Owners of above-ground pools want the floor cleaned without vacuuming by hand and without a cable in the water. They need a suction pool cleaner: it hangs on the hose of the pool's own filter pump, wanders over the floor by itself and sends the dirt up the hose to the filter. The pump's suction is its only supply.

It works on thin vinyl liners with folds and seams, in chlorinated water and full sun. It must turn away from walls and ladders, sink by itself and land upright. Owners will lift it out full of water by whatever comes to hand, and will clear a jam themselves.

This is a cheap product, so cost matters in every piece and every minute of assembly. The maker has its own plastics, metalworking and assembly lines and a toolroom, and buys from extruders, rubber moulders, foundries, spring makers and hardware dealers.

| Need | Target or limit |
|---|---|
| Volume | 30,000 a year |
| Supply | 76 to 101 L/min, suction up to 0.3 bar |
| Hose | Standard 1.5 in female cuff, 38.1 mm bore; about 9 m of hose |
| Travel | At least 1.5 m/min |
| Grit | Passes stones of 6 mm |
| Size without hose | 750 mm long, 450 mm wide, 550 mm high |
| Dry mass | At most 1.6 kg |
| Water depth | Up to 1.3 m |
| Lifting | 20 N at the hose or at any part that invites a hand |
| Floor contact | Soft material only |
| Clearing a jam | Screwdrivers only, within 10 minutes |
| Cost | Low |

**Design reasoning**

**What the pump's water can do**

At 101 L/min and 0.3 bar the water brings 30,000 Pa × 0.00168 m³/s ≈ 50 W. Power is not the problem. The problem is to turn it into steps with few parts that grit can't stop.

A turbine with a gearbox and walking feet would have power enough. But it needs shafts, bearings and gears in gritty water, and a cheap product can't carry them. I use water hammer instead: a valve stops a moving column of water, and the column's momentum pulls the cleaner toward its hose. The only moving part of the drive is the valve.

**Why two tubes**

With one tube, each stop would also halt the hose. A column's momentum is density × flow × length, so 9 m of hose holds 1000 × 0.00168 × 9 ≈ 15 N·s, against 0.76 N·s in a 450 mm tube. The hose would jerk and the pump would starve. With two tubes side by side, one is open while the other shuts, and the hose keeps flowing.

The tubes are 32 × 1.8 mm PVC pipe, 450 mm long and 43 mm between centres. In the 28.4 mm bore the water runs at 2.0 to 2.7 m/s. Tubes of half the length would give half the impulse, and against steady friction about a quarter of the step.

Tubes of 390 mm would fall just short at 76 L/min: I estimate steps of 4 mm at 6 a second, or 4 × 6 × 60 / 1000 ≈ 1.44 m/min. At 450 mm the step grows by (450 / 390)² ≈ 1.33, the added pipe and water take back about 5.5 %, and the beat slows to 390 / 450 ≈ 0.87 at worst. That leaves 1.44 × 1.33 × 0.87 / 1.055 ≈ 1.58 m/min.

They lean at 45°. At 76 to 101 L/min each stop then gives 0.40 to 0.54 N·s along the floor. At 30° from the floor the push would be greater, but the cleaner would be about 800 mm long, and 750 mm is allowed. Steeper tubes push less and lift more.

I take 1 bar as the hammer's peak. The hoop stress in the pipe is 0.1 × 15.1 / 1.8 ≈ 0.8 MPa.

**A valve that must not settle**

The valve is a loose acetal wedge, 50 mm from its nose's centre to its base. It rocks through 20° in a V-shaped chamber. Each wall of the V is a seat with a square window into one tube. There is no pin to wear or catch hair: the round nose sits in the chamber's round apex.

A wedge that water merely pushes can stay on one seat. Two features work against that:
- The baffle below has a 28 × 22 mm opening, 16 mm behind the foot's centre, so its jet strikes the wedge's base and breaks away at the corner beside the open seat.
- Beyond 46 mm from the nose the seat steps back 0.8 mm, so water gets under the tip.

I estimate 0.12 to 0.17 N·m off the seats at 101 L/min, and 5.2 to 7.8 beats a second. Both need a tank test.

**Holding on to a soft floor**

A flexible TPU disc, 400 mm across, spreads the suction. One of 300 mm would have 56 % of the area. The disc touches the floor under eight fins and arches 8 mm between them, to let water and 6 mm stones in all round.

The TPU foot pad has four channels, 38 mm wide and 7.5 mm high. Two relief slots of 16 × 7 mm under the wings let in about a sixth of the water, and more if the channels clog. The valve opens by about 15 mm, so stones that get in also get through. I estimate 15 to 25 N of hold-down.

**Free to turn, with no drives**

- *Heading.* The body turns on the disc, whose 105 mm hole runs on a 104 mm hub. Friction may reach an estimated 0.5 N·m. The hose pulls about 470 mm from the axis, so 0.5 / 0.47 ≈ 1.1 N sideways turns it.
- *Hose swivel.* A 36 mm journal runs in an acetal bush with 0.2 mm of radial clearance. A rubber seal would make it stiff, so there is a leak: the gap is 2π × 18.1 × 0.2 ≈ 23 mm², about 4 % of one tube's bore. The travel sum leaves it out, and must take it in.
- *Walls.* Three rollers on a strap lead on the hose side. A 284 mm ring round the upper tube fends off ladders.

**Sinking upright**

A stainless bar, 25 × 30 mm and about 118 g, sits low under the nose. Two sealed floats sit high, one on the ring and one on a bow between body and head. Flooded, the cleaner should weigh about 1.1 N. Of that, 0.08 N is the pipe beyond 390 mm; I estimate that it tips the sinking cleaner about 3° toward the hose.

**Being lifted by the wrong part**

With 20 N at the ring's front rim, and the front spoke taking it all, the moment just outside the arm's eye is 20 × 97 = 1,940 N·mm. On a section of 30 × 4.3 mm that gives about 21 MPa, about 70 % of PP's yield of roughly 30 MPa at 23 °C. The notch at the eye and a sun-warmed ring are still to be worked out. The rim may rise by an estimated 20 to 30 mm. The arm and the strap should reach about 60 % of their short-term yield, but the arm's 9 mm neck and the strap's 7 mm axles still need their sums.

**Moulds, and two pieces that are sawn**

At 30,000 a year, moulds pay for nearly every piece: 19 of the 21 kinds of made piece are injection moulded.
- *ABS* for the body, bottom plate, baffle, head, hose connector and oval float: it is stiff and takes solvent cement.
- *PP* for the wings, ring, arm, ring float, rollers and retainer, most of which snap or weld.
- *HDPE* for the strap, *LDPE* for the plugs, *TPU* for what touches the floor.

Draft is mostly 1° outside and 0.6° in bores. That rules out moulded tubes, since over 450 mm a core would taper by 2 × 450 × tan 0.6° ≈ 9 mm. So the tubes are sawn from extruded pipe, and the ballast from round bar.

Bought parts are four 3.5 × 16 mm stainless screws with captive washers, one 3.5 × 13 mm screw, and the hose. There are no cables. The spigot tapers from 39 to 37.6 mm, so the 38.1 mm cuff grips by friction.

**Assembly, and the owner's screwdriver**

1. Weld the ring float, and the rollers round the strap. Cement the oval float round its arm. Leak-test both floats.
2. Bed the ballast and cement the body to the bottom plate. Put in the wedge, then the baffle with its screw.
3. Cement in the tubes and the head. Add bush and connector, and lock the retainer with a quarter turn.
4. Snap on wings, ring, arm, float and strap.
5. Put on the disc, then the pad that holds it, four screws and four plugs. The owner only pushes on the hose.

To reach a jam, the owner prises out four plugs, drives out four screws, lifts off the pad and takes out the baffle's screw. Nothing cemented has to open.

**Check against the brief**

| Target | Verdict |
|---|---|
| 30,000 a year | The processes suit it; cycle and assembly times to be worked out |
| 76 to 101 L/min, up to 0.3 bar | To be tested; the beat depends on it |
| 38.1 mm cuff | Met: 37.6 to 39 mm taper |
| 1.5 m/min | Not shown: estimated steps of 5.0 to 8.8 mm at 5.2 to 7.8 a second give 1.6 to 4.1; to be tested |
| 6 mm stones | Met at the rigid slots, 7 mm; the sag of the disc's soft 8 mm arches must be worked out |
| 750 × 450 × 550 mm | Met: about 695 × 400 × 540 |
| 1.6 kg | Estimated at 1.48 kg, only 8 % under; to be confirmed by weighing |
| 1.3 m depth | To be tested on every float |
| 20 N lift | To be tested at every grip; the ring's front spoke is worked out, at about 21 MPa |
| Soft floor contact | Met on a flat floor: TPU disc and pad, LDPE plugs 0.8 mm clear. Folds and seams to be tested; if the plugs touch, they must sit deeper |
| Jam cleared in 10 minutes | Screwdrivers only: met; time to be tested |
| Sinks, lands upright, turns from walls and ladders | To be tested |
| Sun and chlorine | Stabilised grades; to be tested |
| Low cost | Open: moulds, material and assembly minutes to be costed |

The weak spots stay open. The drive rests on a beat that only a tank can prove, and at 76 L/min the estimated travel clears its target by only about 5 %, which the swivel's leak may use up. If it falls short, the tubes must lean flatter, with the strap reshaped to clear the disc: 40° gives 8 % more push at about 740 mm long. The swivel leaks a little. The ring flexes visibly, and neither arm nor strap is meant for hanging the cleaner up for long. The tubes are cemented in, so a cracked one can't be replaced alone.

design.py (build123d, millimetres) builds the pieces and their assembly, and ends with product, the parts list, where each made piece names the folder of its shop programs. Its other words: bodies: what moves as one, the first standing still; joins: how the copies of a body hold; joints: a tree, each at 0 in the pose drawn; holds_by: the pair that keeps a setting, or hand, or load; flexible: thin and springy; stops: copies that meet at the end of a range; order: each copy with the way it comes from, and how far; show: about six seconds of the product at work; yearly: how many are made in a year; spec: the ratings, loads, sizes and flows of such a product; turn: leaves its place by turning. Part 1 of 2:

FILE: design.py
"""Twin-tube suction pool cleaner: a flapper shuts each tube in turn, and the water hammer walks it over the floor."""
import math
from functools import cache

from build123d import *


# The disc lies on the floor. The foot's pieces stand upright, on the pad's treads. The others lean with the tubes:
# their z runs up the tubes, their x to the rear and down.
LEAN = 45
TREAD = 4                           # from the floor up to the foot's origin
AXIS_HEIGHT = 36                    # where the line between the tubes crosses the disc's axis
FOOT = Pos(0, 0, TREAD)
LEANING = FOOT * Pos(0, 0, AXIS_HEIGHT) * Rot(0, LEAN, 0)
UPRIGHT = LEANING.inverse() * FOOT
WALL = 2.5
THIN_WALL = 2
DRAFT = 1
BORE_DRAFT = 0.6
PLAY = 0.2
LEAD_IN = 0.6
CLIP_BARB = 0.8
WELD_SHEAR = 0.25                   # a welded seam's tongue is this much larger than its seat, and melts away there

# Disc
LOBES = 8
LOBE_TURN = 10
DISC_SHEET = 3
DISC_HOLE_R = 52.5
BEAD_R, BEAD_Z, BEAD_HEIGHT = 62, 10.4, 4.4         # runs in the foot's groove
DISC_LINE = [(58, 10.9), (80, 7.9), (110, 4), (140, 1.1), (166, 0), (182, 1.6), (193, 6.7), (201, 13.4), (205, 18.4)]    # radius and height of the underside, along a fin
DISC_ARCH = 8                                       # between two fins the sheet arches this far off the floor, and lets water and dirt in
DISC_SECTIONS = [k * 360 / LOBES / 12 for k in range(13)]
LOBE_EDGE = [(200, 0), (198.5, 5), (191, 9), (179, 12), (168.5, 15), (162.5, 18.5), (160, 22.5)]     # radius, angle
FIN_TOP, FIN_THICK = [(66, 14.5), (156, 11.5), (192.5, 17)], 2.8
SLIT_FROM, SLIT_WIDTH = 193.5, 3
VEINS = [(88, 76), (110, 95), (133, 114), (152, 129), (169, 143), (182, 152)]       # radius at the fins, and midway
VEIN_WIDTH, VEIN_HEIGHT = 1.2, 0.7

# Foot pad
SOLE_R, SOLE_TOP, SOLE_RIM = 62, 6, 5
HUB_R, HUB_THICK = 52, 3
MOUTH_R = 30
CHANNELS, CHANNEL_WIDTH, CHANNEL_DEPTH = 4, 38, 7.5
FOOT_SCREW_PITCH = 58
PAD_BOSS_D = 17.6
SCREW_SEAT_Z, PAD_SQUEEZE = 8, 0.3                  # the washer stops on the bottom plate's boss, and has then squeezed the pad this much
PLUG_D, PLUG_HEIGHT, PLUG_Z, PLUG_WALL = 12, 3.6, 0.8 - TREAD, 1.1
PLUG_RING_Z, PLUG_RING = 2, 0.3

# Thread-forming screws, 3.5 mm
SCREW_D, SCREW_HEAD_D, SCREW_HEAD_HEIGHT = 3.5, 6.6, 2.9
FOOT_SCREW_LENGTH, BAFFLE_SCREW_LENGTH = 16, 13
SCREW_PITCH, WASHER_D, WASHER_THICK = 1.3, 11, 1
PILOT_D, CLEARANCE_D, BOSS_D = 2.8, 3.9, 7.6

# Bottom plate
SKIRT_R, SKIRT_Z, DECK_Z = 60, 11.6, 27.5
DECK_UNDER = DECK_Z - WALL
THROAT = (-37, 35, 17.2)                            # from x, to x, half width
SIDE_INLET_AT, SIDE_INLET = (-3, 39), (16, 7)       # a relief slot under each wing
SEAL_R, BOSS_RIB = 50.5, 1.8                        # a wall meets the pad's hub, and shuts the disc's groove off from the suction
POST_AT, POST, POST_TOP, POST_GRIP = (-26, 43.5), 10, 42, 7     # a post under each wing keeps it from turning
GUIDE_HEIGHT, BODY_STOPS = 3, (-42.3, 40.2)
BALLAST_X, BALLAST_Z, BALLAST_D, BALLAST_LENGTH = -60, 14, 25, 30
WELL_TOP = BALLAST_Z + BALLAST_LENGTH + 0.6

# Baffle
BAFFLE_MARGIN = 4
BAFFLE_PORT_X, BAFFLE_PORT = 16, (28, 22)           # off the foot's centre: its jet strikes the flapper's base, and breaks away at the corner beside the open seat
BAFFLE_SCREW_X, BAFFLE_BOSS_Z = 41.5, 14.3
BAFFLE_LEG, BAFFLE_LEG_Y = 6, 17
RAIL_X, RAIL_Y, RAIL_PLAY = (9, 34), (11.5, 17), 0.6                # the rails are channels, open toward the side walls, and hold the jet together

# Flapper
FLAPPER_Z = 80
FLAPPER_NOSE_R, FLAPPER_LENGTH, FLAPPER_HALF_ANGLE, FLAPPER_HALF_WIDTH = 4, 50, 14, 16.2
FRONT_SEAT, REAR_SEAT = -17, 31                     # from the tubes' line
FLAPPER_SWING = REAR_SEAT - FRONT_SEAT - 2 * FLAPPER_HALF_ANGLE
SEAT_PLAY, SIDE_PLAY = 0.1, 0.4
SEAT_LENGTH, SEAT_RELIEF = 46, 0.8                  # from the nose; beyond it the wall steps back, and the water gets under the flapper's tip

# Tubes: 32 x 1.8 PVC pipe
TUBE_D, TUBE_WALL, TUBE_LENGTH, TUBE_PITCH, TUBE_Z = 32, 1.8, 450, 43, 100
TUBE_X = TUBE_PITCH / 2
SOCKET_R, SOCKET_BORE_R = 18.7, TUBE_D / 2 + 0.05

# Main body
BODY_TOP = 124
CHAMBER_X = (-20, 31)
BOX_HALF_WIDTH, BOX_WALL, BOX_ROUND = 20, 2.8, 4
PORT_R, DUCT_R = 14.7, 17.6
SILL_Z, DUCT_BEND_Z, DUCT_BEND_R = (39.5, 45.2), 97, 125            # the front and rear sills, and the front duct's bend
FRONT_DUCT_Z = SILL_Z[0] - 3
# Behind each seat the duct is squared out to two narrow ledges, so that the gap at the flapper's corner is the throttle
WINDOW_X, WINDOW_HALF_WIDTH, WINDOW_ROUND, WINDOW_TOP = (6, 16.5), 14.7, 3, FLAPPER_Z + FLAPPER_NOSE_R
APEX_LIP_Z, WEB_Z = 79, 46                          # the lower edges of the nose's pocket and of the wall over both windows
PANEL_X, PANEL_HALF_WIDTH, PANEL_Z = (-15, 12.5), 17.8, 76.5
LOWER_GILL = [(8, 33.5, 21), (22, 35.5, 27), (35, 41, 30), (46, 52, 28), (55, 66, 21)]    # upright x, z, and reach to the side
HEEL_GILL = [(33, 31.5, 21), (41, 33, 25), (48, 36, 26), (52, 40, 21)]
KEEL, KEEL_THICK = [(-40.4, 91), (-30.5, 9)], 3.4
FRONT_LEDGE_AT, FRONT_LEDGE, FRONT_LEDGE_ARC = 15.6, (1.8, 21), 29

# Ribbed clips for the arm and the strap
CLIP_RIB, CLIP_PITCH = 2.8, 9
CLIP_ROOT, CLIP_TIP_Y = (6, 20.2), 10               # out from the tube's centre, and half width; half width at the tip
CLIP_FLOOR, CLIP_POCKET = 19.1, 3.4                 # the slot's floor, out from the tube's centre; from there to the lips
ARM_CLIP_FLOOR = 21                                 # on the body, where the arm must pass the ring's hub
ARM_CLIP_Z, ARM_CLIP_TIP = (100.8, 11), (27.5, 25.6)            # the middle rib and the ribs' reach, on the body and on the head
STRAP_CLIP_Z, STRAP_CLIP_TIP = (52, 15.5), (29.5, 27)
CLIP_LENGTH = 2 * CLIP_PITCH + CLIP_RIB + 2 * PLAY
# A band's end has a stiff spine between two spring legs, with a barb in the middle of each
END_WIDTH, END_THICK, END_LEG, END_SLIT, END_BARB, END_HEAD = 11, 6, 1.7, 1.6, 5, 4

# Wings and nose
WING_WALL = 2.2
COWL = [(-100.5, 4, 10, 3, 4, 0), (-99.5, 11, 19, 9, 12, 0), (-96.5, 18, 28, 15, 20, 0), (-92, 23.5, 35.5, 20, 27, 0), (-85, 28.5, 42.5, 24, 32, 0),
        (-73, 34, 49.5, 28, 36, 0), (-55, 35, 56.5, 25, 32, 0), (-35, 31, 63.5, 13, 14, 1.5), (-10, 29, 71.5, 5, 5, 4.5), (15, 28.5, 80, 4, 4, 5),
        (40, 27.5, 88.5, 4, 4, 5), (65, 25, 97, 4, 4, 5)]     # x, half width, top, the shoulder's width and height, the deck's dip
COWL_EDGE = [(-110, 14.5), (-92, 15), (-72, 18.5), (-50, 24), (-25, DECK_Z)]
WING_ROOT_Y, WING_TIP_Y, WING_TIP_Z, WING_FOOT_Z, WING_BLEND = 20, 160, 30.5, 8, 6
WING_ROOT = [(-79, 21), (-73, 34), (-62, 45), (-46, 50), (-25, 47), (-5, 39), (7, 35.5), (13, 33.5), (16, 27)]
WING_TIP = [(-22, 25), (-17, 33.5), (-10, 40), (-1, 44), (8, 45), (17, 42), (24, 37), (30, 34.5), (33, 29)]
WING_PANEL = [(-66, 25), (-25, 116), (-2, 133), (12, 114), (-3, 25)]
WING_RIB = [(-55, 44), (-6, 149)]
PANEL_RISE, WING_RIB_RISE, WING_RIB_WIDTH = 0.9, 1.9, 1.4
GILL = [(-36, 58), (-25, 53), (-12, 50.5), (6, 51), (24, 56.5), (43, 69.5), (55, 84), (61, 95)]    # x, z
GILL_PLAN = [(-35, 28), (-18, 35), (10, 37), (38, 33), (59, 23.5)]
SLOT_FROM, SLOT_HALF_WIDTH, KEEL_NOTCH = -4, BOX_HALF_WIDTH + 0.15, 11.5
WING_CATCH_X, WING_LEDGE_X = (14, 38), (42, 54)

# Head and swivel
HEAD_Z = 528
HEAD_SOCKET = TUBE_Z + TUBE_LENGTH - HEAD_Z
HEAD_ROWS = [(0, 40.2, 18.7), (11, 40.2, 18.7), (21, 40.2, 18.7), (29, 38.4, 19), (37, 34, 19.8), (46, 28, 21.4), (54, 24.4, 22.8), (62, 23.6, 23.2)]    # z, half length, half width
NECK_R, NECK_Z, NECK_RIBS, NECK_RIB_R, NECK_RIB = 23.8, 57, (62.5, 74.2), 25.8, 2.2
HEAD_FLOOR, HEAD_PORT_R, HEAD_PORT_TOP = HEAD_SOCKET + WALL, 15, NECK_Z - 1
NECK_TOP = NECK_RIBS[1] + NECK_RIB / 2
SPIGOT_R, SPIGOT_TOP, NECK_BORE_R = 21.8, 97, 20.2
LUG_R, LUG_Z, LUG_HEIGHT, LUG_WIDTH = 22.9, 17, 3, 15.4                 # the retainer's bayonet, from the neck's top
LUG_PILOT, DETENT, DETENT_R, DETENT_AT = 3, 0.35, 5, 26.5               # the step at its foot; the detent's height in the lug's path, its radius and angle
BEARING_LENGTH, BEARING_FLANGE, JOURNAL_R, END_PLAY = 15, 2, 18, 0.5
SWIVEL_Z = HEAD_Z + SPIGOT_TOP
FLANGE_R, FLANGE_THICK = 21.6, 2.8
CONNECTOR_Z = SWIVEL_Z + BEARING_FLANGE
CONNECTOR_R, CONNECTOR_BORE_R, CONNECTOR_RIBS, CONNECTOR_RIB_R = 18, 15.6, (13.5, 20.5, 27.5), 20
HOSE_SPIGOT_D, HOSE_SPIGOT_LENGTH = (39, 37.6), 30  # root and tip of the tapered male end for the 1.5 in pool hose cuff
HOSE_BEAD_Z = 22                                    # a bead as large as the root holds a cuff that is only half on
RETAINER_Z = HEAD_Z + NECK_TOP
RETAINER_R, RETAINER_BORE_R, RETAINER_HEIGHT, RETAINER_RIBS, RETAINER_RIB_R = 24.8, 23, 29.4, (21.3, 28.3), 26.2
LUG_BORE_R = SPIGOT_R + 0.15
HOSE_Z = CONNECTOR_Z + CONNECTOR_RIBS[-1] + NECK_RIB / 2
HOSE_D, HOSE_ROOT_D, HOSE_WALL, HOSE_PITCH = 38, 35.8, 0.8, 4.6
HOSE_CUFF_D = 38.1                                  # 1.5 in: its bore before it is stretched over the spigot
HOSE_STRAIGHT, HOSE_BEND_R, HOSE_LENGTH = 50, 215, 140

# Deflector ring: it is centred on the upper tube
RING_Z = 111.4
RING_R, RING_FLANGE_R, RIM_Z, RIM_TOP = 140, 142, 38.5, 46.5
RIM_LEDGE_R = 134
SPOKE_ROOT_R, SPOKE_Z, SPOKE_FILLET = 10, 25.5, 6
SPOKE_THICK, SPOKE_WIDTH = (4.6, 3.6), (34, 18)     # at the hub and at the rim
SPOKES, SPOKE_PITCH = 5, 60                         # the place of a sixth stays open for the tubes
HUB_HEIGHT, HUB_WALL = 35, 3
RING_LIP, LIP_PLAY = 2.8, 0.1                       # the lip runs between the body's ledge and its U clip
U_CLIP_R, U_CLIP_LEG, HUB_LEG, HUB_GUSSET = 21.2, 11.5, 15, 29
HUB_R_OUT = U_CLIP_R + 0.15 + HUB_WALL
BRIDGE_X, BRIDGE_Z, BRIDGE_RIB_Y = (-22.4, -19.9), 13, 5            # the hub's front wall, behind the arm
LOOP_X, LOOP_HALF_WIDTH, LOOP_Z, LOOP_LEAN = -35.8, 8.3, 16, 18.3
LOOP_ROOT, EYE_CORNER = (-10, 20.6), (-19.8, 14.4)
FLOAT_SEAT_X, FLOAT_SEAT_Z, FLOAT_SEAT = -125, 45.5, (17, 18)
PEG, PRONG, PRONG_ROOT, NECK_THICK = 9, 2.2, 4.5, 4.2
PRONG_WIDTHS = (10, 6)                              # front and rear: the float goes in one way only

# Ring float
FLOAT_AT, FLOAT_TILT = (-188.5, 188), -53
FLOAT_R, FLOAT_UPPER, FLOAT_LOWER, FLOAT_WALL, FLOAT_STEP = 25, 49.5, 40.5, 1.8, 2.5
FLOAT_SEAM_R = 24

# Float arm and its oval
BAND_THICK = 4.5
ARM_WIDTH, ARM_NECK = 15, 9
ARM_LINE = [(-47, 126), (-51.5, 144), (-63, 175), (-73.5, 205), (-77.5, 238), (-78.7, 293), (-81, 348), (-82.5, 403), (-79.8, 425)]
ARM_X = (-TUBE_X - ARM_CLIP_FLOOR - END_THICK / 2, -TUBE_X - CLIP_FLOOR - END_THICK / 2)     # in the body's clip and in the head's
OVAL_AT, OVAL_TILT = (-58.5, 484), 21.5
OVAL_LENGTH, OVAL_R, OVAL_END_R, OVAL_WALL = 74, 16.4, 6.6, 1.7
OVAL_GAP = BAND_THICK / 2 + 0.1
OVAL_TONGUE = (0.7, 1.5, 0.2)                       # its reach into the wall, its height and its lead-in
CEMENT_GAP = 0.05                                   # between the tongue and its seat
CHEEK_LENGTH, CHEEK_R, CHEEK_AT = 59, 12.2, (-2, 0, 8.6)

# Bumper strap and rollers
STRAP_WIDTH = 14
STRAP_X = TUBE_X + CLIP_FLOOR + END_THICK / 2
ROLLERS = [((102, 93.5), 28), ((147.5, 138.5), 64), ((162.5, 202), 90)]     # centre, and the axis's angle from x
STRAP_BENDS = [[(51, 73.5), (64, 79.5)], [(128, 110.5)], [], [(155, 260), (141, 310), (115.5, 376), (82, 444), (52, 501), (44.8, 520)]]
ROLLER_D, ROLLER_LENGTH, ROLLER_AXLE_D = 25, 21.6, 7
DOWEL_D, DOWEL_BOSS_D = 1.6, 3.6                    # locate a roller's halves
DIRECTOR, DIRECTOR_ARC = 0.5, 90                    # the sharp ridge that starts their weld

LOW = (Align.CENTER, Align.CENTER, Align.MIN)
FAR = 400


def slope(degrees):
    return math.tan(math.radians(degrees))


def polar(radius, degrees):
    return Vector(radius * math.cos(math.radians(degrees)), radius * math.sin(math.radians(degrees)))


def smooth(rows, count):
    """Rows at even steps, on curves that pass through the given ones and never overshoot them."""
    steps = [math.dist(a[:3], b[:3]) for a, b in zip(rows, rows[1:])]
    rates = [[(v - u) / h for u, v in zip(a, b)] for a, b, h in zip(rows, rows[1:], steps)]
    slopes = [rates[0], *([2 * p * q / (p + q) if p * q > 0 else 0 for p, q in zip(a, b)] for a, b in zip(rates, rates[1:])), rates[-1]]
    out = []
    for i in range(count):
        s, k = i * sum(steps) / (count - 1), 0
        while k < len(steps) - 1 and s > steps[k]:
            s, k = s - steps[k], k + 1
        t, h = s / steps[k], steps[k]
        out.append([(1 + 2 * t) * (1 - t) ** 2 * a + t * (1 - t) ** 2 * h * p + t * t * (3 - 2 * t) * b + t * t * (t - 1) * h * q
                    for a, b, p, q in zip(rows[k], rows[k + 1], slopes[k], slopes[k + 1])])
    return out


def turned(*points):
    """A solid of revolution about z, from its (radius, z) corners."""
    with BuildPart() as solid:
        with BuildSketch(Plane.XZ):
            Polygon(*points, align=None)
        revolve(axis=Axis.Z)
    return solid.part


def both_sides(part):
    return [part, part.mirror(Plane.XZ)]


def ring_rib(inner, outer, z, thick=NECK_RIB):
    """A rib round a neck, thinner at its tip."""
    return turned((inner, z - thick / 2), (outer, z - thick / 3), (outer, z + thick / 3), (inner, z + thick / 2))


# ---------------------------------------------------------------- disc and foot

def disc_points(angle, lift):
    """A line along the radius, this far over the sheet's underside and at this angle from a fin."""
    arch = DISC_ARCH * math.sin(math.radians(angle * LOBES / 2)) ** 2
    points = [Vector(r, z + arch * (max(1 - z / BEAD_Z, 0) if r < LOBE_EDGE[-1][0] else 1)) for r, z in DISC_LINE]
    line = Edge.make_spline(points)
    return [point + line.tangent_at(point).rotate(Axis.Z, 90) * lift for point in points]


def disc_spline(points):
    return Edge.make_spline(points, parameters=[r for r, _ in DISC_LINE[:len(points)]])


def radial_plane(angle):
    return Plane((0, 0, 0), x_dir=polar(1, angle), z_dir=polar(1, angle - 90))


def disc_layer(above, below=0):
    """The sheet from one fin to the next, between two heights over its underside: it falls to the floor along the fins, arches between them, and curls up at the tips."""
    with BuildPart() as layer:
        for angle in DISC_SECTIONS:
            with BuildSketch(radial_plane(angle)):
                with BuildLine():
                    lines = [disc_spline(disc_points(angle, lift)) for lift in (below, above)]
                    add(lines)
                    for end in (0, 1):
                        Line(lines[0] @ end, lines[1] @ end)
                make_face()
        loft()
    return layer.part


def make_disc():
    sector, height = 360 / LOBES, 2 * DISC_LINE[-1][1]
    with BuildPart() as veins:
        with BuildSketch():
            for at_fin, midway in VEINS:
                with BuildLine():
                    for side in (-VEIN_WIDTH / 2, VEIN_WIDTH / 2):
                        ThreePointArc(polar(at_fin + side, 0.3), polar(midway + side, sector / 2), polar(at_fin + side, sector - 0.3))
                    for angle in (0.3, sector - 0.3):
                        Line(polar(at_fin - VEIN_WIDTH / 2, angle), polar(at_fin + VEIN_WIDTH / 2, angle))
                make_face()
        extrude(amount=height)
        add(disc_layer(DISC_SHEET + VEIN_HEIGHT, DISC_SHEET / 2), mode=Mode.INTERSECT)
    with BuildPart() as fin:
        with BuildSketch(Plane.XZ):
            with BuildLine():
                TangentArc(*FIN_TOP[1:], tangent=Vector(FIN_TOP[1]) - Vector(FIN_TOP[0]))
                Polyline(FIN_TOP[2], (SLIT_FROM - 0.4, 0), (FIN_TOP[0][0] - 1, 0), *FIN_TOP[:2])
            make_face()
            with BuildLine():
                root = disc_spline(disc_points(0, DISC_SHEET / 3))
                add(root)
                Polyline(root @ 1, (FAR, -1), (0, -1), root @ 0)
            make_face(mode=Mode.SUBTRACT)
        extrude(amount=FIN_THICK, both=True)
        with BuildSketch(Plane.YZ):
            Trapezoid(FIN_THICK, height / 2, 90 - 2 * DRAFT, align=(Align.CENTER, Align.MIN))
        extrude(amount=FAR, mode=Mode.INTERSECT)
    with BuildPart() as sheet:
        add(disc_layer(DISC_SHEET))
        with BuildSketch(Plane.XY.offset(-1)):
            with BuildLine():
                for k in range(LOBES):
                    for side in (1, -1):
                        Spline(*[polar(r, k * sector + side * angle) for r, angle in LOBE_EDGE], tangents=[polar(side, k * sector + side * angle + 90) for angle in (0, sector / 2)])
            make_face()
            # a slit in each tip lets it fold against a wall
            with PolarLocations(SLIT_FROM, LOBES):
                Rectangle(height, SLIT_WIDTH, align=(Align.MIN, Align.CENTER), mode=Mode.SUBTRACT)
        extrude(amount=height, mode=Mode.INTERSECT)
        add(veins.part)
    with BuildPart() as disc:
        # bead
        add(turned((DISC_HOLE_R, BEAD_Z), (DISC_HOLE_R, BEAD_Z + BEAD_HEIGHT - LEAD_IN), (DISC_HOLE_R + LEAD_IN, BEAD_Z + BEAD_HEIGHT),
                   (BEAD_R - 1, BEAD_Z + BEAD_HEIGHT), (BEAD_R + 10, BEAD_Z)))
        for part in (sheet.part, fin.part):
            add([part.transformed(rotate=(0, 0, k * sector)) for k in range(LOBES)])
    return disc.part


def foot_screws():
    return GridLocations(FOOT_SCREW_PITCH, FOOT_SCREW_PITCH, 2, 2)


def plug_ring(r, z):
    return [(r, z - 2 * PLUG_RING), (r + PLUG_RING, z), (r, z + 2 * PLUG_RING)]


def make_foot_pad():
    roof, boss_r, seat = CHANNEL_DEPTH - TREAD, PAD_BOSS_D / 2, SCREW_SEAT_Z - PAD_SQUEEZE
    with BuildPart() as pad:
        # the rim that it stands on, the roof round the mouth, and the hub that the disc turns on and that seals on the bottom plate
        add(turned((SOLE_R - SOLE_RIM, -TREAD), (SOLE_R - 2, -TREAD), (SOLE_R - 0.2, 2 - TREAD), (SOLE_R, roof), (SOLE_R, SOLE_TOP), (HUB_R, SOLE_TOP),
                   (HUB_R - 0.1, SKIRT_Z - LEAD_IN), (HUB_R - LEAD_IN, SKIRT_Z), (HUB_R - HUB_THICK, SKIRT_Z), (HUB_R - HUB_THICK - 0.3, SOLE_TOP),
                   (MOUTH_R, SOLE_TOP), (MOUTH_R, roof + 1), (MOUTH_R + 1, roof), (SOLE_R - SOLE_RIM - 0.3, roof)))
        # wide channels through the rim let water, leaves and grit in from under the disc
        with BuildSketch(Plane.XY.offset(-TREAD)):
            with PolarLocations(SOLE_R - SOLE_RIM, CHANNELS):
                Rectangle(4 * SOLE_RIM, CHANNEL_WIDTH)
        extrude(amount=CHANNEL_DEPTH, taper=2 * DRAFT, mode=Mode.SUBTRACT)
        # each screw's boss is a traction pad too, tied to the rim by a web
        with foot_screws():
            add(turned((0, -TREAD), (boss_r - 0.4, -TREAD), (boss_r, roof), (boss_r, SOLE_TOP), (boss_r - 0.3, SKIRT_Z), (0, SKIRT_Z)))
        with BuildSketch(Plane.XY.offset(roof)):
            with PolarLocations(SOLE_R - 2 * SOLE_RIM, 4, start_angle=45):
                Rectangle(3 * SOLE_RIM - 2, HUB_THICK)
        extrude(amount=-CHANNEL_DEPTH, taper=2 * DRAFT)
        # seats for the plugs and the screws' washers; the bottom plate's bosses pass right through
        with foot_screws():
            add(turned((0, -TREAD), (PLUG_D / 2 + LEAD_IN, -TREAD), (PLUG_D / 2, LEAD_IN - TREAD), *plug_ring(PLUG_D / 2, PLUG_Z + PLUG_RING_Z),
                       (PLUG_D / 2, PLUG_Z + PLUG_HEIGHT), (WASHER_D / 2 + 0.25, PLUG_Z + PLUG_HEIGHT), (WASHER_D / 2 + 0.15, seat), (BOSS_D / 2 + 0.15, seat),
                       (BOSS_D / 2 + 0.25, SKIRT_Z - LEAD_IN), (BOSS_D / 2 + LEAD_IN, SKIRT_Z), (0, SKIRT_Z)), mode=Mode.SUBTRACT)
    return pad.part


def make_plug():
    """2 % over its seat, with a ring that locks in the soft pad; a flat blade pushed in beside it prises it out."""
    r = PLUG_D / 2 + 0.12
    with BuildPart() as plug:
        add(turned((0, 0), (r, 0), *plug_ring(r, PLUG_RING_Z), (r, PLUG_HEIGHT - LEAD_IN), (r - 0.4, PLUG_HEIGHT), (r - PLUG_WALL, PLUG_HEIGHT),
                   (r - PLUG_WALL - 0.1, PLUG_WALL), (0, PLUG_WALL)))
    return plug.part


def screw_boss(bottom):
    """A boss under the deck."""
    return turned((0, bottom), (BOSS_D / 2 - 0.4, bottom), (BOSS_D / 2, bottom + 0.4), (BOSS_D / 2 + 0.2, DECK_UNDER + 1), (0, DECK_UNDER + 1))


def pilot_hole(bottom):
    return turned((0, bottom), (PILOT_D / 2 + 0.4, bottom), (PILOT_D / 2 + 0.08, bottom + 0.5), (PILOT_D / 2 - 0.08, DECK_UNDER + 0.6), (0, DECK_UNDER + 0.6))


def wing_post():
    r = POST / 2
    with BuildPart() as post:
        for turn in (0, 90):
            with BuildSketch(Plane.XY.offset(DECK_Z)):
                Rectangle(2 * POST, THIN_WALL, rotation=turn)
            extrude(amount=POST_TOP - DECK_Z, taper=BORE_DRAFT)
        add(turned((0, DECK_Z), (r + 0.1, DECK_Z), (r - 0.1, POST_TOP - 1), (r - 1, POST_TOP), (0, POST_TOP)), mode=Mode.INTERSECT)
    return Pos(POST_AT) * post.part


def make_bottom_plate():
    well_r = BALLAST_D / 2 + 0.1
    front, rear, half = THROAT
    with BuildPart() as plate:
        with BuildSketch(Plane.XY.offset(SKIRT_Z)):
            Circle(SKIRT_R)
        extrude(amount=DECK_Z - SKIRT_Z, taper=2 * DRAFT)
        fillet(plate.edges().sort_by(Axis.Z)[-1], 3)
        # the ballast's well, under the nose
        with Locations((BALLAST_X, 0)):
            add(turned((0, SKIRT_Z), (well_r + WALL + 0.3, SKIRT_Z), (well_r + WALL - 0.3, WELL_TOP), (0, WELL_TOP)))
        add(turned((0, SKIRT_Z), (SKIRT_R - WALL, SKIRT_Z), (SKIRT_R - WALL - 0.5, DECK_UNDER - 1), (SKIRT_R - WALL - 1.5, DECK_UNDER), (0, DECK_UNDER)), mode=Mode.SUBTRACT)
        # the wall that the pad's hub seals on
        add(turned((SEAL_R - 0.9, SKIRT_Z), (SEAL_R + 0.9, SKIRT_Z), (SEAL_R + 1.1, DECK_UNDER + 0.5), (SEAL_R - 1.1, DECK_UNDER + 0.5)))
        with Locations((BALLAST_X, 0)):
            add(turned((0, SKIRT_Z), (well_r + THIN_WALL, SKIRT_Z), (well_r + THIN_WALL + 0.3, DECK_UNDER + 1), (0, DECK_UNDER + 1)))
            add(turned((0, BALLAST_Z), (well_r, BALLAST_Z), (well_r + 0.3, WELL_TOP - LEAD_IN), (well_r + 0.8, WELL_TOP), (0, WELL_TOP)), mode=Mode.SUBTRACT)
        # guides that the body is cemented between
        with BuildSketch(Plane.XY.offset(DECK_Z)):
            with Locations(*[((front + rear) / 2, side * (BOX_HALF_WIDTH + 0.1 + THIN_WALL / 2)) for side in (-1, 1)]):
                Rectangle(rear - front, THIN_WALL)
        extrude(amount=GUIDE_HEIGHT)
        # and two stops that place it lengthwise, so that the baffle's rails meet the flapper
        with BuildSketch(Plane.XZ):
            with Locations((BODY_STOPS[0], DECK_Z)):
                Rectangle(BODY_STOPS[0] - BALLAST_X - well_r - 1, GUIDE_HEIGHT, align=(Align.MAX, Align.MIN))
            with Locations((BODY_STOPS[1], DECK_Z)):
                Polygon((0, 0), (GUIDE_HEIGHT + 1, 0), (GUIDE_HEIGHT + 1, GUIDE_HEIGHT), (GUIDE_HEIGHT + 0.1, GUIDE_HEIGHT), align=None)
        extrude(amount=THIN_WALL / 2, both=True)
        # a cross-shaped post for each wing
        add(both_sides(wing_post()))
        # ribs tie each boss to the skirt, reach in toward the body's wall, and back the pad
        boss_r, boss_y = FOOT_SCREW_PITCH / math.sqrt(2), FOOT_SCREW_PITCH / 2
        with BuildSketch(Plane.XY.offset(DECK_UNDER + 0.5)):
            with PolarLocations(boss_r, 4, start_angle=45):
                Rectangle(SKIRT_R - WALL / 2 - boss_r, BOSS_RIB, align=(Align.MIN, Align.CENTER))
        extrude(amount=SKIRT_Z - DECK_UNDER - 0.5, taper=BORE_DRAFT)
        with BuildSketch(Plane.XY.offset(DECK_UNDER + 0.5)):
            with GridLocations(FOOT_SCREW_PITCH, 2 * boss_y - BOSS_D, 2, 2):
                Rectangle(BOSS_RIB, 2 * (boss_y - BOSS_D / 2 - half - BAFFLE_MARGIN - SIDE_PLAY))
        extrude(amount=SKIRT_Z - DECK_UNDER - 0.5, taper=BORE_DRAFT)
        with foot_screws():
            add(screw_boss(SCREW_SEAT_Z))
            add(pilot_hole(SCREW_SEAT_Z), mode=Mode.SUBTRACT)
        with Locations((BAFFLE_SCREW_X, 0)):
            add(screw_boss(BAFFLE_BOSS_Z))
            add(pilot_hole(BAFFLE_BOSS_Z), mode=Mode.SUBTRACT)
        # the throat, and the side inlets that the wings feed
        with BuildSketch(Plane.XY.offset(DECK_UNDER)):
            with Locations(((front + rear) / 2, 0)):
                RectangleRounded(rear - front, 2 * half, 0.5)
            with Locations(*[(SIDE_INLET_AT[0], side * SIDE_INLET_AT[1]) for side in (-1, 1)]):
                SlotOverall(*SIDE_INLET)
        extrude(amount=WALL, mode=Mode.SUBTRACT)
    return plate.part


def make_ballast():
    with BuildPart() as ballast:
        Cylinder(BALLAST_D / 2, BALLAST_LENGTH, align=LOW)
    return ballast.part


def make_baffle():
    front, rear, half = THROAT
    under, ear_z = DECK_UNDER - WALL, BAFFLE_BOSS_Z - WALL
    ear_r = BOSS_D / 2 + 0.25
    pivot = (UPRIGHT.inverse() * Pos(0, 0, FLAPPER_Z)).position
    with BuildPart() as rail:
        # its hollow edge follows the flapper's base and keeps the nose in its pocket
        with BuildSketch(Plane.XY.offset(DECK_UNDER)):
            with Locations((sum(RAIL_X) / 2, RAIL_Y[0])):
                Rectangle(RAIL_X[1] - RAIL_X[0], RAIL_Y[1] - RAIL_Y[0], align=(Align.CENTER, Align.MIN))
            with Locations((sum(RAIL_X) / 2, RAIL_Y[0] + WALL)):
                Rectangle(RAIL_X[1] - RAIL_X[0] - 2 * WALL, RAIL_Y[1], align=(Align.CENTER, Align.MIN), mode=Mode.SUBTRACT)
        extrude(amount=46, taper=BORE_DRAFT)
        with Locations(pivot):
            Cylinder(FLAPPER_LENGTH + RAIL_PLAY, 4 * half, rotation=(90, 0, 0), mode=Mode.SUBTRACT)
    with BuildPart() as baffle:
        with BuildSketch(Plane.XY.offset(under)):
            with Locations(((front + rear) / 2, 0)):
                RectangleRounded(rear - front + 2 * BAFFLE_MARGIN, 2 * (half + BAFFLE_MARGIN), BAFFLE_MARGIN)
            with Locations((BAFFLE_SCREW_X - ear_r - THIN_WALL, 0)):
                SlotCenterToCenter(2 * (ear_r + THIN_WALL), 2 * (ear_r + THIN_WALL + 1))
            with Locations((BAFFLE_PORT_X, 0)):
                RectangleRounded(*BAFFLE_PORT, 6, mode=Mode.SUBTRACT)
        extrude(amount=WALL)
        # a lip that locates it in the throat
        with BuildSketch(Plane.XY.offset(DECK_UNDER)):
            with Locations((front + PLAY + THIN_WALL / 2, 0)):
                Rectangle(THIN_WALL, 2 * (half - PLAY))
        extrude(amount=THIN_WALL, taper=10)
        # two legs stand on the foot pad beside its bosses, and hold the front up against the water hammer
        with BuildSketch(Plane.XY.offset(under)):
            with Locations((front - 1, BAFFLE_LEG_Y), (front - 1, -BAFFLE_LEG_Y)):
                Rectangle(WALL - PLAY, BAFFLE_LEG)
        extrude(amount=SOLE_TOP - under, taper=BORE_DRAFT)
        add(both_sides(rail.part))
        # the ear goes over the screw's boss
        with Locations((BAFFLE_SCREW_X, 0)):
            add(turned((0, ear_z), (ear_r + THIN_WALL - 0.2, ear_z), (ear_r + THIN_WALL, under + 1), (0, under + 1)))
            add(turned((0, ear_z), (CLEARANCE_D / 2, ear_z), (CLEARANCE_D / 2, BAFFLE_BOSS_Z), (ear_r - 0.1, BAFFLE_BOSS_Z), (ear_r + 0.1, DECK_UNDER - LEAD_IN),
                       (ear_r + LEAD_IN, DECK_UNDER), (0, DECK_UNDER)), mode=Mode.SUBTRACT)
    return baffle.part


def make_screw(length):
    r, head = SCREW_D / 2, SCREW_HEAD_D / 2
    with BuildPart() as screw:
        add(turned((0, -length), (0.35, -length), (r, 0.8 * SCREW_D - length), (r, 0), (head, 0), (head, 1.7), (2.25, SCREW_HEAD_HEIGHT), (0, SCREW_HEAD_HEIGHT)))
        with BuildSketch(Plane.XY.offset(SCREW_HEAD_HEIGHT)):
            Rectangle(3.6, 0.8)
            Rectangle(0.8, 3.6)
        extrude(amount=-1.6, mode=Mode.SUBTRACT)
    return screw.part


def make_foot_screw():
    """ISO 10510: a tapping screw with a captive large washer; z = 0 is the washer's face."""
    with BuildPart() as screw:
        with Locations((0, 0, WASHER_THICK)):
            add(make_screw(FOOT_SCREW_LENGTH))
        Cylinder(WASHER_D / 2, WASHER_THICK, align=LOW)
    return screw.part


# ---------------------------------------------------------------- valve

def flapper_outline(inset):
    """The wedge about its nose, pointing down z."""
    r = FLAPPER_NOSE_R - inset
    ends = [polar(r, 90 + side * (90 - FLAPPER_HALF_ANGLE)) for side in (-1, 1)]
    run = math.sqrt((FLAPPER_LENGTH - inset) ** 2 - r * r)
    corners = [end + polar(run, -90 - side * FLAPPER_HALF_ANGLE) for end, side in zip(ends, (-1, 1))]
    with BuildSketch(Plane.XZ) as outline:
        with BuildLine():
            ThreePointArc(ends[0], (0, r), ends[1])
            ThreePointArc(corners[0], (0, inset - FLAPPER_LENGTH), corners[1])
            for end, corner in zip(ends, corners):
                Line(end, corner)
        make_face()
        fillet(outline.vertices().sort_by(Axis.Y)[:2], 1)
    return outline.sketch


def chamber_width(half, top, bottom):
    """The room between the chamber's side walls, which open downward."""
    wide = half + (top - bottom) * slope(BORE_DRAFT)
    with BuildPart() as room:
        with BuildSketch(Plane.YZ):
            Polygon((-half, top), (-wide, bottom), (wide, bottom), (half, top), align=None)
        extrude(amount=FAR / 2, both=True)
    return room.part


def make_flapper():
    with BuildPart() as flapper:
        extrude(flapper_outline(0), amount=FLAPPER_HALF_WIDTH + 1, both=True, taper=BORE_DRAFT)
        add(chamber_width(FLAPPER_HALF_WIDTH, FLAPPER_NOSE_R + 1, -FLAPPER_LENGTH - 1), mode=Mode.INTERSECT)
        # cored from both sides to a middle web
        with BuildPart(mode=Mode.PRIVATE) as pocket:
            extrude(Pos(0, -FLAPPER_HALF_WIDTH - 1, 0) * flapper_outline(WALL), amount=-(FLAPPER_HALF_WIDTH + 1 - WALL / 2), taper=BORE_DRAFT)
            fillet(pocket.faces().sort_by(Axis.Y)[-1].edges(), 0.6)
        add(both_sides(pocket.part), mode=Mode.SUBTRACT)
    return flapper.part


def vee_outline(wall, relief=0, bottom=-70):
    """The valve chamber from the side: a round apex, the two seats, and the duct down to the foot."""
    r, centre = FLAPPER_NOSE_R + SEAT_PLAY + wall, Vector(0, FLAPPER_Z)
    with BuildSketch(Plane.XZ) as outline:
        with BuildLine():
            ends, feet = [], []
            for side, seat, x in zip((-1, 1), (FRONT_SEAT, REAR_SEAT), CHAMBER_X):
                end, way, x = centre + polar(side * r, seat), polar(1, seat - 90), x + side * wall
                back = polar(side * relief, seat)
                step = [end + way * SEAT_LENGTH, end + way * SEAT_LENGTH + back] if relief else []
                knee = end + back + way * ((x - end.X - back.X) / way.X)
                foot = Vector(x + side * (knee.Y - bottom) * slope(BORE_DRAFT), bottom)
                Polyline(end, *step, knee, foot)
                ends.append(end)
                feet.append(foot)
            ThreePointArc(ends[0], centre + Vector(0, r), ends[1])
            Line(*feet)
        make_face()
    return outline.sketch


@cache
def body_chamber():
    with BuildPart() as chamber:
        extrude(vee_outline(0, SEAT_RELIEF), amount=BOX_HALF_WIDTH, both=True)
        add(chamber_width(FLAPPER_HALF_WIDTH + SIDE_PLAY, FLAPPER_Z + FLAPPER_NOSE_R + 1, -FLAPPER_Z), mode=Mode.INTERSECT)
        # a square window rises through each seat into its duct
        with BuildSketch(Plane.XY.offset(SILL_Z[0])):
            with GridLocations(sum(WINDOW_X), 0, 2, 1):
                RectangleRounded(WINDOW_X[1] - WINDOW_X[0], 2 * WINDOW_HALF_WIDTH, WINDOW_ROUND)
        extrude(amount=WINDOW_TOP - SILL_Z[0], taper=BORE_DRAFT)
        # the nose's pocket ends in two blunt lips
        with BuildSketch(Plane.XY.offset(SILL_Z[0])):
            Rectangle(sum(WINDOW_X), 2 * WINDOW_HALF_WIDTH)
        extrude(amount=APEX_LIP_Z - SILL_Z[0], taper=BORE_DRAFT)
    return chamber.part


def duct_bend(section, x, top, angle=45):
    """A section about a tube's centre, led down from this height on the bend that the front duct makes toward the rear."""
    with BuildPart() as bend:
        revolve(Pos(x, 0, top) * section, axis=Axis((x + DUCT_BEND_R, 0, top), (0, -1, 0)), revolution_arc=angle)
    return bend.part


def duct_room(radius, x, top):
    """What a duct stays within: straight above this height, and bent below."""
    with BuildSketch() as section:
        Circle(radius)
    with BuildPart() as room:
        with Locations((x, 0, top)):
            Box(TUBE_PITCH, TUBE_PITCH, TUBE_PITCH, align=LOW)
        add(duct_bend(section.sketch, x, top))
    return room.part


def tube_socket(port_r, depth, port_depth):
    """A cemented socket for 32 mm pipe, z = 0 at its shoulder, with the port below it."""
    mouth = SOCKET_BORE_R + depth * slope(BORE_DRAFT)
    return turned((0, -port_depth), (port_r - port_depth * slope(BORE_DRAFT), -port_depth), (port_r, 0), (SOCKET_BORE_R, 0),
                  (mouth, depth - LEAD_IN), (mouth + LEAD_IN, depth), (mouth + LEAD_IN, depth + 1), (0, depth + 1))


def waist(half_width):
    """The outline of the pocket that keeps the walls even between two sockets."""
    with BuildSketch() as outline:
        Rectangle(TUBE_D, 2 * half_width)
        with Locations((-TUBE_X, 0), (TUBE_X, 0)):
            Circle(SOCKET_R - 0.1, mode=Mode.SUBTRACT)
        fillet(outline.vertices(), 1.2)
    return outline.sketch


@cache
def body_ports():
    """Both sockets with their ports, and the pocket between them."""
    with BuildPart() as pocket:
        extrude(Plane((0, 0, BODY_TOP + 1), z_dir=(0, 0, -1), x_dir=(1, 0, 0)) * waist(PANEL_HALF_WIDTH - WALL + 0.2), amount=BODY_TOP + 1 - WINDOW_TOP - WALL, taper=BORE_DRAFT)
    with BuildPart() as ports:
        add(pocket.part)
        for x, sill in zip((-TUBE_X, TUBE_X), SILL_Z):
            with BuildPart():
                with Locations((x, 0, TUBE_Z)):
                    add(tube_socket(PORT_R, BODY_TOP - TUBE_Z, TUBE_Z - sill))
                if x < 0:
                    add(duct_room(PORT_R + 0.2, x, DUCT_BEND_Z), mode=Mode.INTERSECT)
    return ports.part


def clip_ribs(middle, tip_x):
    """The three ribs of a clip on a tube's socket, pointing along x from the tube's centre and fading out at its sides."""
    root_x, root_y = CLIP_ROOT
    with BuildPart() as ribs:
        with BuildSketch(Plane.XZ):
            with Locations((tip_x / 2, middle)):
                with GridLocations(0, CLIP_PITCH, 1, 3):
                    Rectangle(2 * tip_x, CLIP_RIB)
        extrude(amount=SOCKET_R + 2, both=True, taper=BORE_DRAFT)
        with BuildSketch(Plane.XY.offset(middle - CLIP_LENGTH)) as plan:
            side = [(-root_x, PORT_R + 1), (-root_x, SOCKET_R - 1.5), (root_x, root_y), (tip_x, CLIP_TIP_Y)]
            Polygon(*[(x, -y) for x, y in side], *side[::-1], align=None)
            fillet(plan.vertices().group_by(Axis.X)[1], 12)
            fillet(plan.vertices().group_by(Axis.X)[-1], 2)
        extrude(amount=2 * CLIP_LENGTH, mode=Mode.INTERSECT)
    return ribs.part


def clip_slot(floor, tip, bottom, top):
    """The way of a band's end through a clip's ribs: a pocket for the barbs, two lips that guide the end, and their lead-in."""
    mouth, lips = END_WIDTH / 2 + 0.1, floor + CLIP_POCKET
    pocket = mouth + CLIP_BARB + 0.1
    side = [(floor, pocket), (lips, pocket), (lips, mouth), (tip - 1.5, mouth), (tip + 1.5, mouth + 1.2)]
    with BuildPart() as slot:
        with BuildSketch(Plane.XY.offset(bottom)):
            Polygon(*[(x, -y) for x, y in side], *side[::-1], align=None)
        extrude(amount=top - bottom)
    return slot.part


FRONT_TUBE, REAR_TUBE = Pos(-TUBE_X, 0) * Rot(0, 0, 180), Pos(TUBE_X, 0)        # x points out from the tube's centre


def body_strap_slot():
    return REAR_TUBE * clip_slot(CLIP_FLOOR, STRAP_CLIP_TIP[0], 0, STRAP_CLIP_Z[0] + CLIP_LENGTH / 2 + 1)


def body_arm_slot():
    """The slot of the arm's clip, and the gap in the U clip over it."""
    with BuildPart() as slot:
        add(clip_slot(ARM_CLIP_FLOOR, ARM_CLIP_TIP[0], ARM_CLIP_Z[0] - CLIP_LENGTH / 2 - 1, RING_Z + 1))
        with Locations((CLIP_FLOOR, 0, RING_Z + 1)):
            Box(ARM_CLIP_TIP[0] + 1.5 - CLIP_FLOOR, 2 * LOOP_HALF_WIDTH, BODY_TOP - RING_Z, align=(Align.MIN, Align.CENTER, Align.MIN))
    return FRONT_TUBE * slot.part


def below_deck():
    """All that lies under the bottom plate's top face, as the body sees it."""
    with BuildPart() as below:
        with Locations(UPRIGHT * Pos(0, 0, DECK_Z)):
            Box(FAR, FAR, FAR, align=(Align.CENTER, Align.CENTER, Align.MAX))
    return below.part


def deck_height(x):
    """The top of the cowl, where it runs straight back to the horns."""
    (x0, _, z0, *_), (x1, _, z1, *_) = COWL[-4], COWL[-1]
    return z0 + (z1 - z0) * (x - x0) / (x1 - x0)


def body_gill(rows, root):
    path = Edge.make_spline([Vector(x, 0, z) for x, z, _ in rows], parameters=list(range(len(rows))), scale=False)
    with BuildPart() as gill:
        for x, z, reach in rows:
            way = path.tangent_at(Vector(x, 0, z))
            with BuildSketch(Plane((x, 0, z), x_dir=(0, 1, 0), z_dir=way)):
                Polygon((root, -WALL / 2), (reach, -0.7), (reach, 0.7), (root, WALL / 2), align=None)
        loft()
    return UPRIGHT * gill.part


def deck_rail(span, lift, *section):
    """A rail on the body's side that runs with the cowl's deck, this far above its top."""
    start, end = (Vector(x, 0, deck_height(x) + lift) for x in span)
    with BuildPart() as rail:
        with BuildSketch(Plane(start, x_dir=(0, 1, 0), z_dir=end - start)):
            Polygon(*section, align=None)
        extrude(amount=(end - start).length)
    return UPRIGHT * rail.part


def ring_rail(z, radius, leg):
    """A U-shaped rib round the front socket. It has its full thickness where the ring's lip begins, beside the arm."""
    with BuildPart() as rail:
        with BuildSketch(Plane.XZ):
            with Locations((0, z + CLIP_RIB / 2)):
                Rectangle(4 * radius, CLIP_RIB + 2 * LOOP_HALF_WIDTH * slope(BORE_DRAFT))
        extrude(amount=radius + 1, both=True, taper=BORE_DRAFT)
        with BuildSketch(Plane.XY.offset(z - 1)):
            add(u_outline(radius, leg))
        extrude(amount=CLIP_RIB + 2, mode=Mode.INTERSECT)
    return Pos(-TUBE_X, 0) * rail.part


@cache
def body_skin():
    with BuildPart() as box:
        extrude(vee_outline(BOX_WALL + 0.3), amount=BOX_HALF_WIDTH, both=True, taper=DRAFT)
        fillet([e for side in (0, -1) for e in box.faces().sort_by(Axis.Y)[side].edges() if e.center().Z > -60], BOX_ROUND)
    with BuildPart() as front_duct:
        with Locations((-TUBE_X, 0, FRONT_DUCT_Z)):
            Cylinder(DUCT_R, TUBE_Z - FRONT_DUCT_Z, align=LOW)
        add(duct_room(DUCT_R + 0.2, -TUBE_X, DUCT_BEND_Z), mode=Mode.INTERSECT)
    with BuildPart() as rear_duct:
        with Locations((TUBE_X, 0)):
            add(turned((0, SILL_Z[1] - WALL - 1), (DUCT_R - 2, SILL_Z[1] - WALL), (DUCT_R, SILL_Z[1] - 0.5), (DUCT_R, TUBE_Z), (0, TUBE_Z)))
    with BuildSketch() as ledges:
        with Locations((-FRONT_LEDGE_AT, 0)):
            Rectangle(*FRONT_LEDGE)
    with BuildPart() as skin:
        add(box.part)
        add(front_duct.part)
        add(rear_duct.part)
        with Locations((-TUBE_X, 0), (TUBE_X, 0)):
            add(turned((0, TUBE_Z - 3), (DUCT_R - 1.5, TUBE_Z - 3), (SOCKET_R, TUBE_Z - 0.5), (SOCKET_R, BODY_TOP + 2), (0, BODY_TOP + 2)))
        # the side panels between the ducts
        with BuildSketch(Plane.XZ):
            with Locations((sum(PANEL_X) / 2, PANEL_Z)):
                Rectangle(PANEL_X[1] - PANEL_X[0], BODY_TOP - PANEL_Z + 1, align=(Align.CENTER, Align.MIN))
        extrude(amount=PANEL_HALF_WIDTH, both=True, taper=DRAFT)
        # under them a web closes the windows' sides, and runs out into both ducts
        with BuildSketch(Plane.XZ):
            with Locations((0, WEB_Z)):
                Rectangle(2 * (WINDOW_X[1] + WALL), WINDOW_TOP + WALL - WEB_Z, align=(Align.CENTER, Align.MIN))
        extrude(amount=WINDOW_HALF_WIDTH + WALL, both=True, taper=DRAFT)
        # a keel and two ledges run down the front
        with BuildSketch(Plane.XZ):
            Polygon(*KEEL, (CHAMBER_X[0], KEEL[1][1]), (CHAMBER_X[0], KEEL[0][1]), align=None)
        extrude(amount=KEEL_THICK / 2, both=True)
        add(duct_bend(ledges.sketch, -TUBE_X, DUCT_BEND_Z, FRONT_LEDGE_ARC).split(Plane.XY.offset(ARM_CLIP_Z[0] - CLIP_PITCH), Keep.BOTTOM))
        add(FRONT_TUBE * clip_ribs(ARM_CLIP_Z[0], ARM_CLIP_TIP[0]))
        add(REAR_TUBE * clip_ribs(STRAP_CLIP_Z[0], STRAP_CLIP_TIP[0]))
        # the ledge that the ring's hub stands on, and the U clip over its lip
        add(ring_rail(RING_Z - CLIP_RIB, HUB_R_OUT - 1, HUB_LEG))
        add(ring_rail(RING_Z + RING_LIP + LIP_PLAY, U_CLIP_R, U_CLIP_LEG))
        for rows, root in ((LOWER_GILL, PORT_R + 1), (HEEL_GILL, 0)):
            add(both_sides(body_gill(rows, root)))
        # each horn of the wings snaps under a barb, and lies over a ledge
        barb, ledge = SLOT_HALF_WIDTH + CLIP_BARB, SLOT_HALF_WIDTH + THIN_WALL
        add(both_sides(deck_rail(WING_CATCH_X, 0.1, (8, -0.3), (barb, 0), (barb, 0.6), (BOX_HALF_WIDTH - 0.5, WALL), (8, WALL + 0.3))))
        add(both_sides(deck_rail(WING_LEDGE_X, -WING_WALL - 0.5, (DUCT_R, -THIN_WALL), (ledge, 0.3 - THIN_WALL), (ledge, -0.1), (DUCT_R, 0))))
        split(bisect_by=Plane.XY.offset(BODY_TOP), keep=Keep.BOTTOM)
    return skin.part


def make_main_body():
    with BuildPart() as body:
        add(body_skin())
        for room in (below_deck(), body_chamber(), body_ports(), body_strap_slot(), body_arm_slot()):
            add(room, mode=Mode.SUBTRACT)
    return body.part


def make_tube():
    with BuildPart() as tube:
        with BuildSketch():
            Circle(TUBE_D / 2)
            Circle(TUBE_D / 2 - TUBE_WALL, mode=Mode.SUBTRACT)
        extrude(amount=TUBE_LENGTH)
    return tube.part


# ---------------------------------------------------------------- wings and nose

def cowl_section(x, half, top, shoulder_y, shoulder_z, dip, floor):
    """A dished deck, two round shoulders and leaning sides."""
    k, knee, crest = 0.55, top - shoulder_z, half - shoulder_y
    lean = slope(2 * DRAFT)
    edges = []
    for side in (1, -1):
        point = lambda y, z: Vector(x, side * y, z)
        edges += [Edge.make_line(point(half + (knee - floor) * lean, floor), point(half, knee)),
                  Edge.make_bezier(point(half, knee), point(half - k * shoulder_z * lean, knee + k * shoulder_z), point(crest + k * shoulder_y, top), point(crest, top)),
                  Edge.make_bezier(point(crest, top), point(0.6 * crest, top), point(0.4 * crest, top - dip), point(0, top - dip))][::side]
    return Face(Wire([*edges, Edge.make_line(edges[-1] @ 0, edges[0] @ 0)]))


@cache
def cowl(wall=0):
    rows = smooth(COWL, 26)
    sections = []
    for k, (x, half, top, shoulder_y, shoulder_z, dip) in enumerate(rows):
        before, after = rows[max(k - 1, 0)], rows[min(k + 1, len(rows) - 1)]
        rise = math.atan2(after[2] - before[2], after[0] - before[0])
        back, down = wall * math.sin(rise), wall * math.cos(rise)
        inward = wall * math.cos(math.atan2(after[1] - before[1], after[0] - before[0]))
        sections.append(cowl_section(x + back, half - inward, top - down, shoulder_y - inward, shoulder_z - down, dip, 2 - wall))
    with BuildPart() as solid:
        loft(sections)
    return solid.part

def wing_section(points, y, wall):
    """An arch on two leaning legs."""
    up = Vector(slope(4), 0, 1)
    down = Vector(up.X, 0, -1)
    spots = [Vector(x, y, z) for x, z in points]
    arch = Edge.make_spline(spots, [up, down])
    moved = [p + arch.tangent_at(p).cross(Vector(0, 1, 0)) * -wall for p in spots]
    steps = [0]
    for a, b in zip(WING_TIP, WING_TIP[1:]):
        steps.append(steps[-1] + math.dist(a, b))
    ways = [up.normalized() * ((moved[1] - moved[0]).length / steps[1]), down.normalized() * ((moved[-1] - moved[-2]).length / (steps[-1] - steps[-2]))]
    arch = Edge.make_spline(moved, ways, parameters=steps, scale=False)
    feet = moved[0] - up * (moved[0].Z - WING_FOOT_Z + wall), moved[-1] + down * (moved[-1].Z - WING_FOOT_Z + wall)
    return Face(Wire([Edge.make_line(feet[0], moved[0]), arch, Edge.make_line(moved[-1], feet[1]), Edge.make_line(feet[1], feet[0])]))


@cache
def wing(wall=0):
    """One scoop, wall inside its outer face."""
    with BuildPart() as solid:
        loft([wing_section(WING_ROOT, WING_ROOT_Y - wall / 2, wall), wing_section(WING_TIP, WING_TIP_Y + 2 + wall / 2, wall)])
    return solid.part


def under_gill(drop, margin):
    """All that lies under the upper gill, within its plan."""
    line = Edge.make_spline([Vector(x, z) for x, z in GILL])
    points = [Vector(x, z) + line.tangent_at(Vector(x, z)).rotate(Axis.Z, -90) * drop for x, z in GILL]
    plan = [(x, y + margin) for x, y in GILL_PLAN]
    with BuildPart() as solid:
        sections = []
        for z, spread in ((5 - drop, 1.2), (110, -1)):
            with BuildSketch(Plane.XY.offset(z), mode=Mode.PRIVATE) as section:
                with BuildLine():
                    grown = [(plan[0][0] - spread - margin, plan[0][1] + spread), *((x, y + spread) for x, y in plan[1:-1]), (plan[-1][0] + 10 * margin, plan[-1][1] + spread + margin)]
                    sides = [Spline(*[(x, side * y) for x, y in grown]) for side in (1, -1)]
                    for end in (0, 1):
                        Line(sides[0] @ end, sides[1] @ end)
                make_face()
            sections.append(section.sketch)
        loft(sections)
        if margin:
            with Locations((GILL_PLAN[-2][0], 0, 4 - drop)):
                Box(FAR / 8, 2 * GILL_PLAN[2][1], FAR / 4, align=(Align.MIN, Align.CENTER, Align.MIN))
        with BuildSketch(Plane.XZ):
            with BuildLine():
                Spline(*points)
                Polyline(points[-1], (FAR / 4, points[-1].Y), (FAR / 4, 0), (-FAR / 8, 0), (-FAR / 8, points[0].Y), points[0])
            make_face()
        extrude(amount=FAR / 4, both=True, mode=Mode.INTERSECT)
    return solid.part


@cache
def wings_skin():
    with BuildPart() as panel:
        with BuildSketch():
            with BuildLine():
                Spline(*WING_PANEL[1:4], tangents=[Vector(WING_PANEL[1]) - Vector(WING_PANEL[0]), Vector(WING_PANEL[4]) - Vector(WING_PANEL[3])])
                Polyline(*WING_PANEL[3:], *WING_PANEL[:2])
            make_face()
        extrude(amount=FAR / 4)
        add(wing(-PANEL_RISE), mode=Mode.INTERSECT)
    with BuildPart() as rib:
        with BuildSketch():
            SlotArc(Edge.make_line(*WING_RIB), WING_RIB_WIDTH)
        extrude(amount=FAR / 4)
        add(wing(-WING_RIB_RISE), mode=Mode.INTERSECT)
    with BuildPart() as skin:
        add(cowl())
        for scoop in both_sides(wing()):
            add(scoop)
            fillet([edge for edge in skin.edges(Select.NEW) if edge.center().Z > WING_FOOT_Z + 1], WING_BLEND)
        add(both_sides(panel.part))
        add(both_sides(rib.part))
        for side in (1, -1):
            split(bisect_by=Plane((0, side * WING_TIP_Y, WING_TIP_Z), z_dir=(0, -side, -slope(3))))
        add(under_gill(0, 0))
    return skin.part


@cache
def wings_rooms():
    """What hollows the wings from below."""
    with BuildPart() as edge:
        with BuildSketch(Plane.XZ):
            with BuildLine():
                nose = Spline(*COWL_EDGE, tangents=[(1, 0), (1, 0)])
                Polyline(nose @ 1, (FAR / 2, DECK_Z), (FAR / 2, -10), (-FAR / 2, -10), (-FAR / 2, COWL_EDGE[0][1]), nose @ 0)
            make_face()
        extrude(amount=FAR / 2, both=True)
    with BuildPart() as tips:
        with BuildSketch(Plane.YZ):
            for side in (1, -1):
                Polygon((side * SKIRT_R, COWL_EDGE[2][1]), (side * FAR / 2, WING_TIP_Z + 4), (side * FAR / 2, 0), (side * SKIRT_R, 0), align=None)
        extrude(amount=FAR / 4, both=True)
    with BuildPart() as slot:
        # the body's column and its keel rise through the deck
        with BuildSketch(Plane.XY.offset(DECK_Z - 10)):
            with Locations((SLOT_FROM, 0)):
                RectangleRounded(FAR / 2, 2 * SLOT_HALF_WIDTH, BOX_ROUND, align=(Align.MIN, Align.CENTER))
                Rectangle(2 * KEEL_NOTCH, KEEL_THICK + 3 * PLAY)
        extrude(amount=90)
    with BuildPart() as hollow:
        add(cowl(WING_WALL))
        # a rib rests on the rim of the ballast's well
        with BuildSketch(Plane.XZ):
            with Locations((BALLAST_X, WELL_TOP)):
                Polygon((-0.6, 0), (0.6, 0), (0.9, 15), (-0.9, 15), align=None)
        extrude(amount=BALLAST_D / 2 + WALL, both=True, mode=Mode.SUBTRACT)
    with BuildPart() as scoop:
        add(wing(WING_WALL))
        # a socket for the bottom plate's post
        r, mouth = POST / 2 + 0.1, POST_TOP - POST_GRIP
        with Locations(POST_AT):
            add(turned((r + LEAD_IN, mouth), (r + 1.5, mouth), (r + 2.1, 2 * POST_TOP), (r - 0.5, 2 * POST_TOP), (r, mouth + LEAD_IN)), mode=Mode.SUBTRACT)
    return [edge.part, tips.part, hollow.part, slot.part, *both_sides(scoop.part), under_gill(WING_WALL, LEAD_IN)]


def make_wings():
    with BuildPart() as wings:
        add(wings_skin())
        for room in wings_rooms():
            add(room, mode=Mode.SUBTRACT)
    return wings.part


# ---------------------------------------------------------------- head and swivel

@cache
def head_loft(wall=0):
    rows = smooth(HEAD_ROWS, 14)
    with BuildPart() as solid:
        for k, (z, length, width) in enumerate(rows):
            before, after = rows[max(k - 1, 0)], rows[min(k + 1, len(rows) - 1)]
            inset = wall * math.hypot(1, (after[1] - before[1]) / (after[0] - before[0]))
            with BuildSketch(Plane.XY.offset(z)):
                SlotOverall(2 * max(length - inset, width - wall + 0.3), 2 * (width - wall))
        loft()
    return solid.part


def bayonet_hook():
    """The retainer's lug turns in under a ramp, rides over a detent and comes against a stop; z = 0 is the face that holds it down."""
    stop = LUG_WIDTH / 2 + 0.1
    end = stop + LUG_HEIGHT
    with BuildPart() as hook:
        with BuildSketch(Plane.XZ):
            Polygon((-end, LEAD_IN), (-stop, 0), (stop, 0), (stop, -LUG_HEIGHT), (end, -LUG_HEIGHT), (end, LUG_HEIGHT), (-end, LUG_HEIGHT), align=None)
        extrude(amount=-LUG_R - 1)
        Cylinder(LUG_R, 4 * LUG_HEIGHT, mode=Mode.INTERSECT)
        with BuildSketch(Plane.XY.offset(-LUG_HEIGHT)):
            with Locations(polar(LUG_BORE_R + DETENT - DETENT_R, 90 + DETENT_AT)):
                Circle(DETENT_R)
        extrude(amount=LUG_HEIGHT + 1)
    return hook.part


@cache
def head_skin():
    pilot = NECK_TOP + LUG_PILOT
    with BuildPart() as skin:
        add(head_loft())
        # neck, a step that centres the retainer, and the spigot
        add(turned((0, NECK_Z - 5), (NECK_R - 3, NECK_Z - 5), (NECK_R, NECK_Z), (NECK_R, NECK_TOP), (RETAINER_BORE_R, NECK_TOP), (RETAINER_BORE_R, pilot - 1),
                   (SPIGOT_R, pilot), (SPIGOT_R, SPIGOT_TOP - 0.3), (SPIGOT_R - 0.3, SPIGOT_TOP), (0, SPIGOT_TOP)))
        with Locations(*[Pos(0, 0, NECK_TOP + LUG_Z) * Rot(0, 0, turn) for turn in (0, 180)]):
            add(bayonet_hook())
        for z in NECK_RIBS:
            add(ring_rib(NECK_R - 0.5, NECK_RIB_R, z))
        add(FRONT_TUBE * clip_ribs(ARM_CLIP_Z[1], ARM_CLIP_TIP[1]))
        add(REAR_TUBE * clip_ribs(STRAP_CLIP_Z[1], STRAP_CLIP_TIP[1]))
    return skin.part
